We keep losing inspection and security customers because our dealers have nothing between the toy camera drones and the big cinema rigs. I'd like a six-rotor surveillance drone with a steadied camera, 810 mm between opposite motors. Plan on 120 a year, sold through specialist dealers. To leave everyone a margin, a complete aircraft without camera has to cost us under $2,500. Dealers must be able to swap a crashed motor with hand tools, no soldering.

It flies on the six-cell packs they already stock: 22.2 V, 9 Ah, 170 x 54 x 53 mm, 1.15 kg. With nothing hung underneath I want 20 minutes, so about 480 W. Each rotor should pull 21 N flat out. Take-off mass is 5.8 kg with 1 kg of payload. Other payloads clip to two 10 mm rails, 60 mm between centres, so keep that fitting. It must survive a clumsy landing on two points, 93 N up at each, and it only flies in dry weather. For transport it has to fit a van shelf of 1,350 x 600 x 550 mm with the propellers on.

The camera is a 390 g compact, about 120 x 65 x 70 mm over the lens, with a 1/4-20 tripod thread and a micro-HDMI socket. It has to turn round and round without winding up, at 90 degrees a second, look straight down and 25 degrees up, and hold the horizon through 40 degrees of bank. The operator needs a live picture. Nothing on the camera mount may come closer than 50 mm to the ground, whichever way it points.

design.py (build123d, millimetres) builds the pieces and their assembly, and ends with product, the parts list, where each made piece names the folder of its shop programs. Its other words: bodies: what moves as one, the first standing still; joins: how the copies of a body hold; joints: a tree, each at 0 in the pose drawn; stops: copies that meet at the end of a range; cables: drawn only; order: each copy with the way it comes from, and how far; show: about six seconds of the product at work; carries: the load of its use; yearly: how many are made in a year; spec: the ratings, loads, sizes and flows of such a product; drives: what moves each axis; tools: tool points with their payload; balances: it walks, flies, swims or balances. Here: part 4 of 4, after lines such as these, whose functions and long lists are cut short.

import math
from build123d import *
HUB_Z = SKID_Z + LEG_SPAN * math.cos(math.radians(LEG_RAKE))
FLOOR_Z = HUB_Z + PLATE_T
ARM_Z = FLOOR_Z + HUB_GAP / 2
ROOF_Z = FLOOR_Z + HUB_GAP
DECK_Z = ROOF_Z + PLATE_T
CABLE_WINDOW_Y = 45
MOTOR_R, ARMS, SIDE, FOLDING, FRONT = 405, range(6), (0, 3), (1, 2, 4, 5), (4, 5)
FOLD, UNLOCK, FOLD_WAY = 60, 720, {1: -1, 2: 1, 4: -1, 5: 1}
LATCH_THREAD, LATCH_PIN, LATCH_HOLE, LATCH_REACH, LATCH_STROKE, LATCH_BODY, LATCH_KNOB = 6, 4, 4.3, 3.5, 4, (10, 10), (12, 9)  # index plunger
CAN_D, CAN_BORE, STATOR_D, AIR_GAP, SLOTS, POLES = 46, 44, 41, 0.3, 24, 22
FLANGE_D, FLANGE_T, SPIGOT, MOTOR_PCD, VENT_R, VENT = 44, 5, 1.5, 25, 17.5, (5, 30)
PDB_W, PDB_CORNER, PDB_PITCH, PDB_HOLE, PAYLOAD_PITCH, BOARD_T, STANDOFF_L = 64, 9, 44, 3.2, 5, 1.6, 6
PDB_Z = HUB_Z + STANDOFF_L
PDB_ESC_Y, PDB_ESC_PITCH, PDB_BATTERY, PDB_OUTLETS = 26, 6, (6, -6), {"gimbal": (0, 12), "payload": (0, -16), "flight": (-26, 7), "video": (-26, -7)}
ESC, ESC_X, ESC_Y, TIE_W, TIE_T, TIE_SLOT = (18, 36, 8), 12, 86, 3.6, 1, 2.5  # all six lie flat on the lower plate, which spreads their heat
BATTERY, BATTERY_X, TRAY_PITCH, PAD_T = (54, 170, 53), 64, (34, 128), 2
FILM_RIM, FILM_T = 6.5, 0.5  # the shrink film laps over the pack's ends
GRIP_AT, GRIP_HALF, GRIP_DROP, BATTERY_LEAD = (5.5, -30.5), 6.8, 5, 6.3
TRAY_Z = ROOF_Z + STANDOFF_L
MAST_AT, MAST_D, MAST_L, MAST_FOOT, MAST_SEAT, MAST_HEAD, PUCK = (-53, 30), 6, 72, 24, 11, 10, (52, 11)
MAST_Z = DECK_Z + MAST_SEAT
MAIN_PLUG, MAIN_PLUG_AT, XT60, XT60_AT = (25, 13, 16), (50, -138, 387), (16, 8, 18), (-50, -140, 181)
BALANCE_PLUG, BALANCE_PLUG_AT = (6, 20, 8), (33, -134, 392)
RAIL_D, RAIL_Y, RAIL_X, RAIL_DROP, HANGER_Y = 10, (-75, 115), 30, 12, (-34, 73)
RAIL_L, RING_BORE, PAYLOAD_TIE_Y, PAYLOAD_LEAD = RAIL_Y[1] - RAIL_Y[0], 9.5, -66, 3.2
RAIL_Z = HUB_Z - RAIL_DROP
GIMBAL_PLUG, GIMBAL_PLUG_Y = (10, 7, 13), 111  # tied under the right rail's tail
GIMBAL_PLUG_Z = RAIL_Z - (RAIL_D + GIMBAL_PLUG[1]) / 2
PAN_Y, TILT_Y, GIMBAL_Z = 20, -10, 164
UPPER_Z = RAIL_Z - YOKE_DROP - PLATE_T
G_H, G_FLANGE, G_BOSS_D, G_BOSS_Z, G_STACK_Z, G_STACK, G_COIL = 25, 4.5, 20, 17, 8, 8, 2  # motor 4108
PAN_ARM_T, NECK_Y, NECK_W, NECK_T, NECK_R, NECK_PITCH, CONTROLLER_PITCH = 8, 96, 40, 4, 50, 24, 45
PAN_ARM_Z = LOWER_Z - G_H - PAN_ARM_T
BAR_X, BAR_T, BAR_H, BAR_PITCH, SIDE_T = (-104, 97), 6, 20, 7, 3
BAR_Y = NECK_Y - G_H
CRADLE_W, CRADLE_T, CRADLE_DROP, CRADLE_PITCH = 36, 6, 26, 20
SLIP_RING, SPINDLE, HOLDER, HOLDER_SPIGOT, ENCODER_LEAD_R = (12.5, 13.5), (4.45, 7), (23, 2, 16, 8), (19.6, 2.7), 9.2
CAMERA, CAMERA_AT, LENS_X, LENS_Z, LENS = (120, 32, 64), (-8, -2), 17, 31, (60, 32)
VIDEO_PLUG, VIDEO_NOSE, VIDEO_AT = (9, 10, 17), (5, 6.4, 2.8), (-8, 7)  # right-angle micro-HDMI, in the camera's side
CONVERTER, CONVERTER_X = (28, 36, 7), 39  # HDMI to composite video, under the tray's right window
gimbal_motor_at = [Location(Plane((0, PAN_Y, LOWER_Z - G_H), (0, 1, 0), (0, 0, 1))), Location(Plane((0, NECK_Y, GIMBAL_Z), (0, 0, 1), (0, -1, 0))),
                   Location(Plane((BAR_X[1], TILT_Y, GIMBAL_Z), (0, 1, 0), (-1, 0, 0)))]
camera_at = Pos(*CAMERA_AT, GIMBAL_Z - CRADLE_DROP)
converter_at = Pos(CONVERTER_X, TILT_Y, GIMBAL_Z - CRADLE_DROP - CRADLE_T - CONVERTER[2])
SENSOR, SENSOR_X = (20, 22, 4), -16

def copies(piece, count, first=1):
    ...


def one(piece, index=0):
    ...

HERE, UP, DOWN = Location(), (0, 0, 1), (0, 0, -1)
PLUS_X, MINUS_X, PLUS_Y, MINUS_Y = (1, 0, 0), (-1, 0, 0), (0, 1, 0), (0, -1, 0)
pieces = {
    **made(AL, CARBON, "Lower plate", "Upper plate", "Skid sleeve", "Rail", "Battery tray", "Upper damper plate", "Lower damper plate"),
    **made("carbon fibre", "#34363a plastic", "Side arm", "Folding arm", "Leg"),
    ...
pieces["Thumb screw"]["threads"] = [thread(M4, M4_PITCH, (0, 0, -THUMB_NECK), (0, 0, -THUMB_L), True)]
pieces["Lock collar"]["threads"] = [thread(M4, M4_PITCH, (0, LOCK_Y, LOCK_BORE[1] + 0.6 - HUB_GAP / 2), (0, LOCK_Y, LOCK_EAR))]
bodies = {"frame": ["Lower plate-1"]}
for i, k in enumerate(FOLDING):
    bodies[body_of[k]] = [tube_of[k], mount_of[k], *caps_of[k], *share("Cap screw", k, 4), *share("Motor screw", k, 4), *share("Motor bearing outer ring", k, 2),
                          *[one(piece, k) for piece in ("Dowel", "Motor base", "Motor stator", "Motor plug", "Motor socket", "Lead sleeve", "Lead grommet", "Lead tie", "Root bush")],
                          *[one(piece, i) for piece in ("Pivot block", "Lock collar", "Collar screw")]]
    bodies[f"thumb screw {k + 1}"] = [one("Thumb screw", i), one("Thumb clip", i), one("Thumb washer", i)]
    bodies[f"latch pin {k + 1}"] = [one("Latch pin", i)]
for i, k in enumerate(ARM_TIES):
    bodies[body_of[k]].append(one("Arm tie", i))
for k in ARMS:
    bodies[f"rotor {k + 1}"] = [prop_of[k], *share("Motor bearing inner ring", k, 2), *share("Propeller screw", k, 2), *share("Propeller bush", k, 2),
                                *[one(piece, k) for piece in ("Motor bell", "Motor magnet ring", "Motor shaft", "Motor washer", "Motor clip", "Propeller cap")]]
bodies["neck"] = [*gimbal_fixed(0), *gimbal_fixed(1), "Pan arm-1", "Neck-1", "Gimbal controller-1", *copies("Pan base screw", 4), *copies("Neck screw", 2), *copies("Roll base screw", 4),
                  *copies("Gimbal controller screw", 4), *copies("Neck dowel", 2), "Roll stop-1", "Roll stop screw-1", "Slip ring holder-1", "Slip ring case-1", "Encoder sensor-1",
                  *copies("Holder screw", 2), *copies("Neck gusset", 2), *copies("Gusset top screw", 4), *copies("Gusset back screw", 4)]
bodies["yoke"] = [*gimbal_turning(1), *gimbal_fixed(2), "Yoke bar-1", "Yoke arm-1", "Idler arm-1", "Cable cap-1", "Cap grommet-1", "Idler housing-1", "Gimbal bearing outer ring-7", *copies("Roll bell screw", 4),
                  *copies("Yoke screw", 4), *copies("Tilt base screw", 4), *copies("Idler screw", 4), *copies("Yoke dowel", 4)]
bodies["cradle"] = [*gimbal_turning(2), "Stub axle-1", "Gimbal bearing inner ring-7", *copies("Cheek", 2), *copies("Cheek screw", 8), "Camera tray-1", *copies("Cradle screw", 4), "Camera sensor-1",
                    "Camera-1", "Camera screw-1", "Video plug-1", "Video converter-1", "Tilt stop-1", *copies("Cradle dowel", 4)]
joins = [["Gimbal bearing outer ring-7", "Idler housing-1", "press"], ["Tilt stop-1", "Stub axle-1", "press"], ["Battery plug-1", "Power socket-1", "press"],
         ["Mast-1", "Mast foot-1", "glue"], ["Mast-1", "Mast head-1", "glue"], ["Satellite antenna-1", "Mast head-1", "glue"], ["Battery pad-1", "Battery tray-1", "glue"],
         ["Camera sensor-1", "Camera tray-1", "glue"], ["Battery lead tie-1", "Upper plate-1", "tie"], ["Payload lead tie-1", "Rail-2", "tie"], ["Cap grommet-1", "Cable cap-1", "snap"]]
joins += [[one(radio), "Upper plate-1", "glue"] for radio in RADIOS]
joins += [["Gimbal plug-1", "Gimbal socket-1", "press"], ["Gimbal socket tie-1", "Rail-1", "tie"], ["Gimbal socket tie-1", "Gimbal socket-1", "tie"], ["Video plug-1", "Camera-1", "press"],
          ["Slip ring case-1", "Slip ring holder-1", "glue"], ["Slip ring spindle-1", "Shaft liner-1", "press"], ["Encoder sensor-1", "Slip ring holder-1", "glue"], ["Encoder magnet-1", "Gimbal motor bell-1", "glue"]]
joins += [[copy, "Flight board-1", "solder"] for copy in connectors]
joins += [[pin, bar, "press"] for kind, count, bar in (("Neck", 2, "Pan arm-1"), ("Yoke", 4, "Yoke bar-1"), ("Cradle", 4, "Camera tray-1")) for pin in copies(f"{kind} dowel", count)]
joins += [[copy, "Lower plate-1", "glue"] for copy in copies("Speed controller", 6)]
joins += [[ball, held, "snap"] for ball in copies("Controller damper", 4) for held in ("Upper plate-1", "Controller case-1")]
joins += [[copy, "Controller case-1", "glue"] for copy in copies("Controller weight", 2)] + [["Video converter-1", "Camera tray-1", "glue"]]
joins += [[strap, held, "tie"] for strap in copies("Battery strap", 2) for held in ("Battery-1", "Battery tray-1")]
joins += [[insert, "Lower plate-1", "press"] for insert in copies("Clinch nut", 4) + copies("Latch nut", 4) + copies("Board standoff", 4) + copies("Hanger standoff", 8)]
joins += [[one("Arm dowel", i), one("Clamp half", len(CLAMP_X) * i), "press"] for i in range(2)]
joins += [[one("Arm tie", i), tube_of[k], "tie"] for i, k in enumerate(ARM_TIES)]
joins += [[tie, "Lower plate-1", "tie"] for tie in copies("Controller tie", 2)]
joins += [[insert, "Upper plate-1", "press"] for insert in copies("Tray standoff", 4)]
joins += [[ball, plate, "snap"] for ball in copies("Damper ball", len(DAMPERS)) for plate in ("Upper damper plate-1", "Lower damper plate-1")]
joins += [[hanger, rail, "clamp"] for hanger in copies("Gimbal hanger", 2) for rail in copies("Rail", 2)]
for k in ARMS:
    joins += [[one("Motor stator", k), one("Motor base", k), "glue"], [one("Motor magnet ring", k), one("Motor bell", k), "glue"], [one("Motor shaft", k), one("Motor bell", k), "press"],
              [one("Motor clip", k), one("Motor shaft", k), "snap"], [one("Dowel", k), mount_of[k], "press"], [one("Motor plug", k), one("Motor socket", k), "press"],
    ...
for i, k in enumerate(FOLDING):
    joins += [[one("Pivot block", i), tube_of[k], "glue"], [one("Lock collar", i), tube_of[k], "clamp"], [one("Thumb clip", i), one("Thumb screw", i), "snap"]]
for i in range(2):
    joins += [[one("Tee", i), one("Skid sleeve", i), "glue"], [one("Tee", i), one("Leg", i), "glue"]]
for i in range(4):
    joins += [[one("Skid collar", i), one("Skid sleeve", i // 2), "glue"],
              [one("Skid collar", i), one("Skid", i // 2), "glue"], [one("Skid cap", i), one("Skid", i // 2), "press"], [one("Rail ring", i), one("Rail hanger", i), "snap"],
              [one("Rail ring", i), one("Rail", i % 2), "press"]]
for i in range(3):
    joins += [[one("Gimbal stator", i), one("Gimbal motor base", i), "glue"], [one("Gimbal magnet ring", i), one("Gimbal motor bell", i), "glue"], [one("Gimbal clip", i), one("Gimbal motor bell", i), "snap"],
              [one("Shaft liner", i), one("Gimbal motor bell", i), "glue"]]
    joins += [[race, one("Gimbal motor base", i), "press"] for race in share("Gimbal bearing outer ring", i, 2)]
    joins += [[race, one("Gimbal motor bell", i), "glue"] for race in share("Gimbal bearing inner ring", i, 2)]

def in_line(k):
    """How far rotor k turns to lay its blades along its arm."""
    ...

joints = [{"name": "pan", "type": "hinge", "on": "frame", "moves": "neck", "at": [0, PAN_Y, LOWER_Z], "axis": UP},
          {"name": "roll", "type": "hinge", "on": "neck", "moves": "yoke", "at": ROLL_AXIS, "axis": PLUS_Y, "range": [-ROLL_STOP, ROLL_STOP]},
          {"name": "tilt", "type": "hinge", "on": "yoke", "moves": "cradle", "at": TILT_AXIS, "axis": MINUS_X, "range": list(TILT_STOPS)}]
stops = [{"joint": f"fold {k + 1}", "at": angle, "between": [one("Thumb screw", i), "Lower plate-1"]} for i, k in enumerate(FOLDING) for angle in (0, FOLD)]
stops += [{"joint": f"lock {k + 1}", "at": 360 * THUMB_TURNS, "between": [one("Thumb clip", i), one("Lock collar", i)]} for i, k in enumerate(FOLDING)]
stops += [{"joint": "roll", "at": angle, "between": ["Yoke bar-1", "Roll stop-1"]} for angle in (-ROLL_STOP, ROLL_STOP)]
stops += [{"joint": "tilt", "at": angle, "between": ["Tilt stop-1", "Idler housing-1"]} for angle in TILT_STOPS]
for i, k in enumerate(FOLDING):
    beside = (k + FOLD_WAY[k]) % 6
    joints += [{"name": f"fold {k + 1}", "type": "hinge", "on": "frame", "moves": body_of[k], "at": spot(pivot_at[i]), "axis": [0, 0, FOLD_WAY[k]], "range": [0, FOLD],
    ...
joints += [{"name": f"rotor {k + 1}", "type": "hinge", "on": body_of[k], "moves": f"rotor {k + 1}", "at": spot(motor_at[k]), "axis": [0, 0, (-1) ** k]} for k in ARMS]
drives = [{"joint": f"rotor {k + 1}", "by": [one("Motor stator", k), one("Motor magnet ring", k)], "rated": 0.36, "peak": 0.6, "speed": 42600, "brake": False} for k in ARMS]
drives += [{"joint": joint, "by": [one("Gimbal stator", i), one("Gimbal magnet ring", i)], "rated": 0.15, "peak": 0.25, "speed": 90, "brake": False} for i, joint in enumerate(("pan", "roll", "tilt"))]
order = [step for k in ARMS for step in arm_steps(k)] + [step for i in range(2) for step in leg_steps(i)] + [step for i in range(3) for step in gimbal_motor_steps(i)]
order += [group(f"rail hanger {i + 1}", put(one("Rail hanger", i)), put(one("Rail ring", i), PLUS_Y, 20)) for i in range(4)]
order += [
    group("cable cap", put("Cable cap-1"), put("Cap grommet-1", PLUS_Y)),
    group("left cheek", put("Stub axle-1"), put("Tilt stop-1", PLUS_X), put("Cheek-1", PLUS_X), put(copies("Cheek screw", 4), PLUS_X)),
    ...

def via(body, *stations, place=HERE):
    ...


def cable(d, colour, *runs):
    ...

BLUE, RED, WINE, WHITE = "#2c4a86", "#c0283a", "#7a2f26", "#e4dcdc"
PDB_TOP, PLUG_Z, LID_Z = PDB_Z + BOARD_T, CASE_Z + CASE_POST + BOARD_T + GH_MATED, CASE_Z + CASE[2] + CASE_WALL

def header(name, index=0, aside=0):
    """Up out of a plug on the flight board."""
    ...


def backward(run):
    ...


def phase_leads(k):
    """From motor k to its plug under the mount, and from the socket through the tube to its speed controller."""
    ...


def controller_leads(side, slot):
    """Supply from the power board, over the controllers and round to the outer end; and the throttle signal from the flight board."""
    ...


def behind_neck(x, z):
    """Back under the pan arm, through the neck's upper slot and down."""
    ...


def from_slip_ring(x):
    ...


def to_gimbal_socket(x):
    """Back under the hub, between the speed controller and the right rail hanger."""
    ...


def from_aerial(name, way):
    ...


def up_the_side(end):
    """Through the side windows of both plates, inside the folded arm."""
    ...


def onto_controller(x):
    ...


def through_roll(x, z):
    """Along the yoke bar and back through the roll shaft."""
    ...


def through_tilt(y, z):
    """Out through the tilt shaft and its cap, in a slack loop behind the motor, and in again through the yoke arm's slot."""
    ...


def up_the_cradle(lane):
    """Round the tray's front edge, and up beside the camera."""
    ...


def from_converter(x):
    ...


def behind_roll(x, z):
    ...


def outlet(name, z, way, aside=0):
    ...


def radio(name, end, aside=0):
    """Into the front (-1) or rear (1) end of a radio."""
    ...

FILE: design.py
# Supply rails
#   22.2 V, 30 A in hover, 114 A at full thrust on a fresh pack with every outlet loaded, and 132 A with all drives at their peak: battery, 180 A anti-spark plug, 8 AWG pair, 150 A fuse on the power board.
#     Pulling that plug is the hard stop. The motors stay dead until the safety switch is pressed, and the radio disarms them.
#   22.2 V, 14 A each (17 A on a fresh pack, 20 A peak): power board, 16 AWG pair, 40 A speed controller, three 16 AWG phase leads through the tube, MR30 plug, motor. The controllers sense the rotors from their windings.
#     Controllers and battery leads are soldered to the board on the bench, and all go onto the lower plate with it. Each controller loses 2 W in hover, which that plate takes at about 20 K of rise.
#     What reaches the upper plate ends in a plug or is tied after it, so it lifts right off.
#   22.2 V, 10 A: power board, fuse, payload lead and its XT60 socket.
#   12 V, 3 A: current-limited converter on the power board; one lead to the video transmitter, one through the gimbal's plug at the tail and the slip ring (two ways a pole) to the gimbal controller,
#     which passes 0.13 A on through the roll and tilt shafts to the video converter.
#   5 V, 3 A: converter on the power board; one lead on doubled contacts, with the divided pack voltage, to the flight board, which feeds receiver, telemetry radio and satellite antenna behind a diode.
# Signals
#   Flight board: six throttle leads to the speed controllers, output n to rotor n, and one lead through the gimbal's plug and the slip ring to the gimbal controller. Gyros, accelerometers and barometer are on the board,
#     and so is a watchdog chip that silences the throttle leads if the processor hangs.
#   Satellite antenna: a ten-core lead with the pins of Pixhawk DS-009: supply, the receiver's serial line, the compass on an I2C bus of its own, safety switch, status lamp and buzzer.
#   Gimbal controller: a three-core lead to each of the pan, roll and tilt motors (1 A), one to the pan encoder and one to the camera's inertial sensor. There are no brakes.
#   Camera: an HDMI ribbon to the converter under its tray; from there composite video on a screened core through the tilt and roll shafts, the slip ring and the gimbal's plug to the video transmitter.
#   The eight ways of slip ring and gimbal plug: 12 V on two, its return on two, the command and its ground, the video and its screen. Each radio has a coaxial lead to its aerial.
#   Leads go through the gimbal's shafts with their crimped contacts, which are then clicked into the plugs' housings.
cables = [lead for k in ARMS for lead in phase_leads(k)] + [lead for side in (-1, 1) for slot in (-1, 0, 1) for lead in controller_leads(side, slot)]
beside_rail = (RAIL_D + PAYLOAD_LEAD) / 2 + 0.1 - RAIL_X
for pole, colour in ((1, RED), (-1, "black")):
    x, y, z = MAIN_PLUG_AT[0] + 6 * pole, MAIN_PLUG_AT[1], MAIN_PLUG_AT[2]
    lane = GRIP_AT[0] + pole * (BATTERY_LEAD / 2 + 0.1)
    cables += [cable(BATTERY_LEAD, colour, via("frame", ((BATTERY_X + 4 * pole, FILM_T - BATTERY[1] / 2, TRAY_Z + 44), MINUS_Y), ((x + 5, -108, TRAY_Z + 44), (-0.1, -1, -0.1)), ((x, y, z + MAIN_PLUG[2] + 4), DOWN), ((x, y, z + MAIN_PLUG[2]), DOWN))),
               cable(BATTERY_LEAD, colour, via("frame", ((x, y, z - MAIN_PLUG[2]), DOWN), ((x - 19, y + 2, z - 35), (-1, 0.2, 0)), ((lane + 5, -128, FLOOR_Z + 17), (-0.45, 0.45, 0.8)), ((lane, -102, ROOF_Z - GRIP_DROP), PLUS_Y),
                                    ((lane, GRIP_AT[1] + TIE_W, ROOF_Z - GRIP_DROP), PLUS_Y), ((PDB_BATTERY[0] * pole, PDB_BATTERY[1], PDB_TOP + 3), DOWN), ((PDB_BATTERY[0] * pole, PDB_BATTERY[1], PDB_TOP), DOWN))),
               cable(PAYLOAD_LEAD, WINE if pole > 0 else "black", outlet("payload", PDB_Z, DOWN, -pole * PAYLOAD_PITCH / 2),
                     via("frame", ((-3 - 2 * pole, -31, HUB_Z - 9), MINUS_Y), *[((beside_rail, PAYLOAD_TIE_Y + run, RAIL_Z + 1.65 * pole), MINUS_Y) for run in (5, -9)],
                         ((-45, -104 + 2 * pole, HUB_Z - 5), (-1, -0.3, 0)), ((-93 - 2 * pole, -120, 318), DOWN), ((-82 - 2 * pole, -127, 278), (0.25, -0.1, -1)), ((-68 - 2 * pole, -133, 236), (0.3, -0.1, -1)),
                         ((XT60_AT[0] - 3.6 * pole, *XT60_AT[1:]), DOWN)))]
cables += [
    cable(2.4, RED, outlet("flight", PDB_TOP, UP), via("frame", ((-36, 6, ROOF_Z), UP), ((-37, 8, DECK_Z + 16), UP), ((-21, 17, LID_Z + 12), (1, 0.5, 0))), backward(header("Supply"))),
    cable(2.4, RED, outlet("video", PDB_TOP, UP), via("frame", ((-36, -6, ROOF_Z), UP), ((-39, 9, DECK_Z + 14), PLUS_Y), ((-39, 32, DECK_Z + 8), (-0.1, 1, -0.1))), radio("Video transmitter", -1, 7)),
    cable(2.6, WHITE, header("Receiver"), via("frame", ((-20, -28, LID_Z + 9), (-1, -0.5, -0.1)), ((-60, -48, DECK_Z + 14), (-1, -0.3, -0.1)), ((-96, -60, DECK_Z + 7), (-1, 0.2, 0)), ((-113, -30, DECK_Z + 8), PLUS_Y),
                                       ((-111, 20, DECK_Z + 10), (0.2, 1, 0)), ((-90, 38, DECK_Z + 12), PLUS_X)), radio("Receiver", 1, 6)),
    cable(2.6, RED, header("Telemetry"), via("frame", ((-16, -23, LID_Z + 13), (-1, -0.6, 0)), ((-42, -36, DECK_Z + 18), (-1, -0.5, -0.7))), radio("Telemetry radio", 1)),
    cable(3.4, "black", via("frame", ((MAST_AT[0] - 18, MAST_AT[1], MAST_Z + MAST_L + 2), (-0.3, 0, -1)), ((-84, 30, 441), (-0.3, 0, -1)), ((-74, 38, 426), (1, 0.3, -0.3)), ((-50, 40, 421), (1, 0, -0.1)),
                          ((-13, 22, LID_Z + 15), (1, -0.4, 0))), backward(header("Satellite"))),
    cable(2.4, WHITE, via("frame", ((BATTERY_X - 13, FILM_T - BATTERY[1] / 2, TRAY_Z + 47), MINUS_Y), ((46, -110, TRAY_Z + 42), (-0.4, -1, -0.5)), ((*BALANCE_PLUG_AT[:2], BALANCE_PLUG_AT[2] + BALANCE_PLUG[2]), DOWN))),
    cable(1.4, "black", from_aerial("Telemetry aerial", PLUS_Y), up_the_side(-1), via("frame", ((-74, -41, DECK_Z + 9), (1, -0.7, 0))), radio("Telemetry radio", 1, -7)),
    cable(1.4, "black", from_aerial("Receiver aerial", MINUS_Y), up_the_side(1), radio("Receiver", 1, -7)),
    cable(1.4, "black", from_aerial("Video aerial", MINUS_X), via("frame", ((44, 114, HUB_Z - 3), (-1, 0.4, 0.2)), ((28, 120, ARM_Z + 4), UP), ((4, 112, DECK_Z + 10), (-1, -0.3, 0)),
                                                                 ((-34, 104, DECK_Z + 7), (-1, -0.2, 0))), radio("Video transmitter", 1)),
    cable(2, RED, outlet("gimbal", PDB_Z, DOWN), via("frame", ((0, 23, HUB_Z - 5), PLUS_Y), ((12, 44, HUB_Z - 7), (0.2, 1, -0.1))), to_gimbal_socket(1)),
    cable(3.4, "black", via("frame", ((RAIL_X, GIMBAL_PLUG_Y + GIMBAL_PLUG[2], GIMBAL_PLUG_Z), PLUS_Y), ((19, 135, GIMBAL_PLUG_Z), MINUS_X), ((8, 122, GIMBAL_PLUG_Z), MINUS_Y), ((8, 92, GIMBAL_PLUG_Z), MINUS_Y),
                              ((0, 60, RAIL_Z + 1), MINUS_Y), ((0, 35, RAIL_Z + 1), MINUS_Y), ((0, PAN_Y, UPPER_Z - 2), DOWN), ((0, PAN_Y, PAN_ARM_Z + SPINDLE[1]), DOWN))),
    cable(2, RED, from_slip_ring(0), onto_controller(0)),
    cable(1.6, WHITE, from_slip_ring(1), onto_controller(6)),
    cable(1.4, "black", via("neck", ((0, PAN_Y + ENCODER_LEAD_R, PAN_ARM_Z + HOLDER_SPIGOT[1]), DOWN), ((0, PAN_Y + ENCODER_LEAD_R, PAN_ARM_Z - HOLDER[3]), DOWN)), behind_neck(0, 3), onto_controller(3)),
    cable(1.6, WHITE, header("Command"), via("frame", ((12, 30, PLUG_Z + 12), PLUS_Y), ((5, CABLE_WINDOW_Y, DECK_Z), DOWN), ((5, CABLE_WINDOW_Y, HUB_Z + 3), DOWN), ((9, 56, HUB_Z - 8), (0.4, 1, -0.3))), to_gimbal_socket(0)),
    cable(0.6, "black", via("cradle", (((CAMERA[0] + VIDEO_PLUG[0]) / 2, VIDEO_AT[0], VIDEO_AT[1] + VIDEO_PLUG[2] - 4), UP), place=camera_at),
          via("cradle", ((56, TILT_Y + 10, GIMBAL_Z + 3), PLUS_Y), ((56, TILT_Y + 23, GIMBAL_Z - 14), DOWN), ((52, TILT_Y + 25, GIMBAL_Z - CRADLE_DROP - 3), (-0.3, 0, -1))),
          via("cradle", ((8, CONVERTER[1] / 2, CONVERTER[2] / 2), MINUS_Y), place=converter_at)),
    cable(1.4, RED, from_converter(10), up_the_cradle(1), through_tilt(1, 0), through_roll(0.9, 0.9), behind_roll(0.9, 0.9)),
    cable(1.6, "black", from_converter(5), up_the_cradle(0), through_tilt(-0.5, 0.9), through_roll(-0.9, 0.9),
          via("neck", ((-1, NECK_Y + NECK_T + 6, GIMBAL_Z + 8), UP)), backward(from_slip_ring(-1))),
    cable(1.6, "black", backward(to_gimbal_socket(-1)),
          via("frame", ((1, 54, HUB_Z - 8), (-1, -1, 0)), ((-5, CABLE_WINDOW_Y, HUB_Z), UP), ((-5, CABLE_WINDOW_Y, DECK_Z - 2), UP), ((-18, 44, DECK_Z + 9), MINUS_X), ((-54, 43, DECK_Z + 5), MINUS_X)), radio("Video transmitter", -1, -6)),
    cable(1.6, "black", via("cradle", ((SENSOR_X + SENSOR[0] / 2, TILT_Y - 7, GIMBAL_Z - CRADLE_DROP - CRADLE_T - 2), PLUS_X), ((24, TILT_Y - 21, GIMBAL_Z - CRADLE_DROP - CRADLE_T - 1), (1, -0.2, 0.1)),
                            ((48, TILT_Y - 21, GIMBAL_Z - CRADLE_DROP - CRADLE_T + 1), (1, 0, 0.2))), up_the_cradle(-1), through_tilt(-0.5, -0.9), through_roll(-0.9, -0.9), behind_roll(-0.9, -0.9)),
]
motor_lead = [((VENT_R, 0, G_STACK_Z - G_COIL), (0.4, 0, -1)), ((CAN_D / 2 + 1, 0, 2), PLUS_X)]
cables += [
    cable(1.6, "#9a5a2a", via("neck", *motor_lead, place=gimbal_motor_at[0]), via("neck", ((16, PAN_Y + 35, PAN_ARM_Z + PAN_ARM_T + 4), PLUS_X), ((29, PAN_Y + 39, PAN_ARM_Z), DOWN),
                                                                                     ((16, PAN_Y + 48, PAN_ARM_Z - 17), (-1, 0.5, -0.2)), ((0, NECK_Y + 1, PAN_ARM_Z - 20), PLUS_Y), ((-4, NECK_Y + 12, PAN_ARM_Z - 34), DOWN)), onto_controller(-6)),
    cable(1.6, "black", via("neck", *motor_lead, place=gimbal_motor_at[1]), via("neck", ((4, NECK_Y + 5, GIMBAL_Z + 38), PLUS_Y)), onto_controller(10)),
    cable(1.6, "black", via("yoke", *motor_lead, place=gimbal_motor_at[2]), via("yoke", ((BAR_X[1] - 4, BAR_Y - 28, GIMBAL_Z - 3), PLUS_Y)), through_roll(0.9, -0.9), behind_roll(0.9, -0.9)),
]


def spun(turns):
    return {f"rotor {k + 1}": 360 * turns + in_line(k) for k in ARMS}


product = {
    "name": "Hexacopter camera drone",
    "yearly": 120,
    "pieces": pieces,
    "bodies": bodies,
    "joins": joins,
    "joints": joints,
    "stops": stops,
    "drives": drives,
    "tools": [{"on": "Rail-1", "at": [0, PAN_Y, RAIL_Z], "payload_kg": 1}],
    "balances": True,
    "cables": cables,
    "order": order,
    "show": [{"move": {**spun(2), "pan": 60, "tilt": -45}, "seconds": 1.2, "steady": True},
             {"move": {**spun(5), "pan": -60, "roll": 25, "tilt": -90}, "seconds": 1.5, "steady": True},
             {"move": {**spun(7), "pan": 0, "roll": -25, "tilt": 15}, "seconds": 1.2, "steady": True},
             {"move": {**spun(8), "roll": 0, "tilt": 0, **{f"lock {k + 1}": UNLOCK for k in FOLDING}, **{f"latch {k + 1}": LATCH_STROKE for k in FOLDING}}, "seconds": 0.8},
             {"move": {f"fold {k + 1}": FOLD for k in FOLDING}, "seconds": 1.2},
             {"move": {f"fold {k + 1}": 0 for k in FOLDING}, "seconds": 1},
             {"move": {f"{joint} {k + 1}": 0 for k in FOLDING for joint in ("latch", "lock")}, "seconds": 0.4}],
    "carries": [{"on": copies("Rail", 2), "newtons": 10}],
    # Loads: 21 N of full thrust on each motor, and a landing at 3 g on two ends of the skids.
    "spec": {"grams": 5800, "volts": 22.2, "watts": 480, "run_hours": 0.33, "mates": [["Camera screw-1", "1/4-20"]],
             "loads": [*[{"on": one("Motor bell", k), "newtons": 21, "way": UP} for k in ARMS], *[{"on": one("Skid cap", i), "newtons": 93, "way": UP} for i in (1, 2)]]},
}
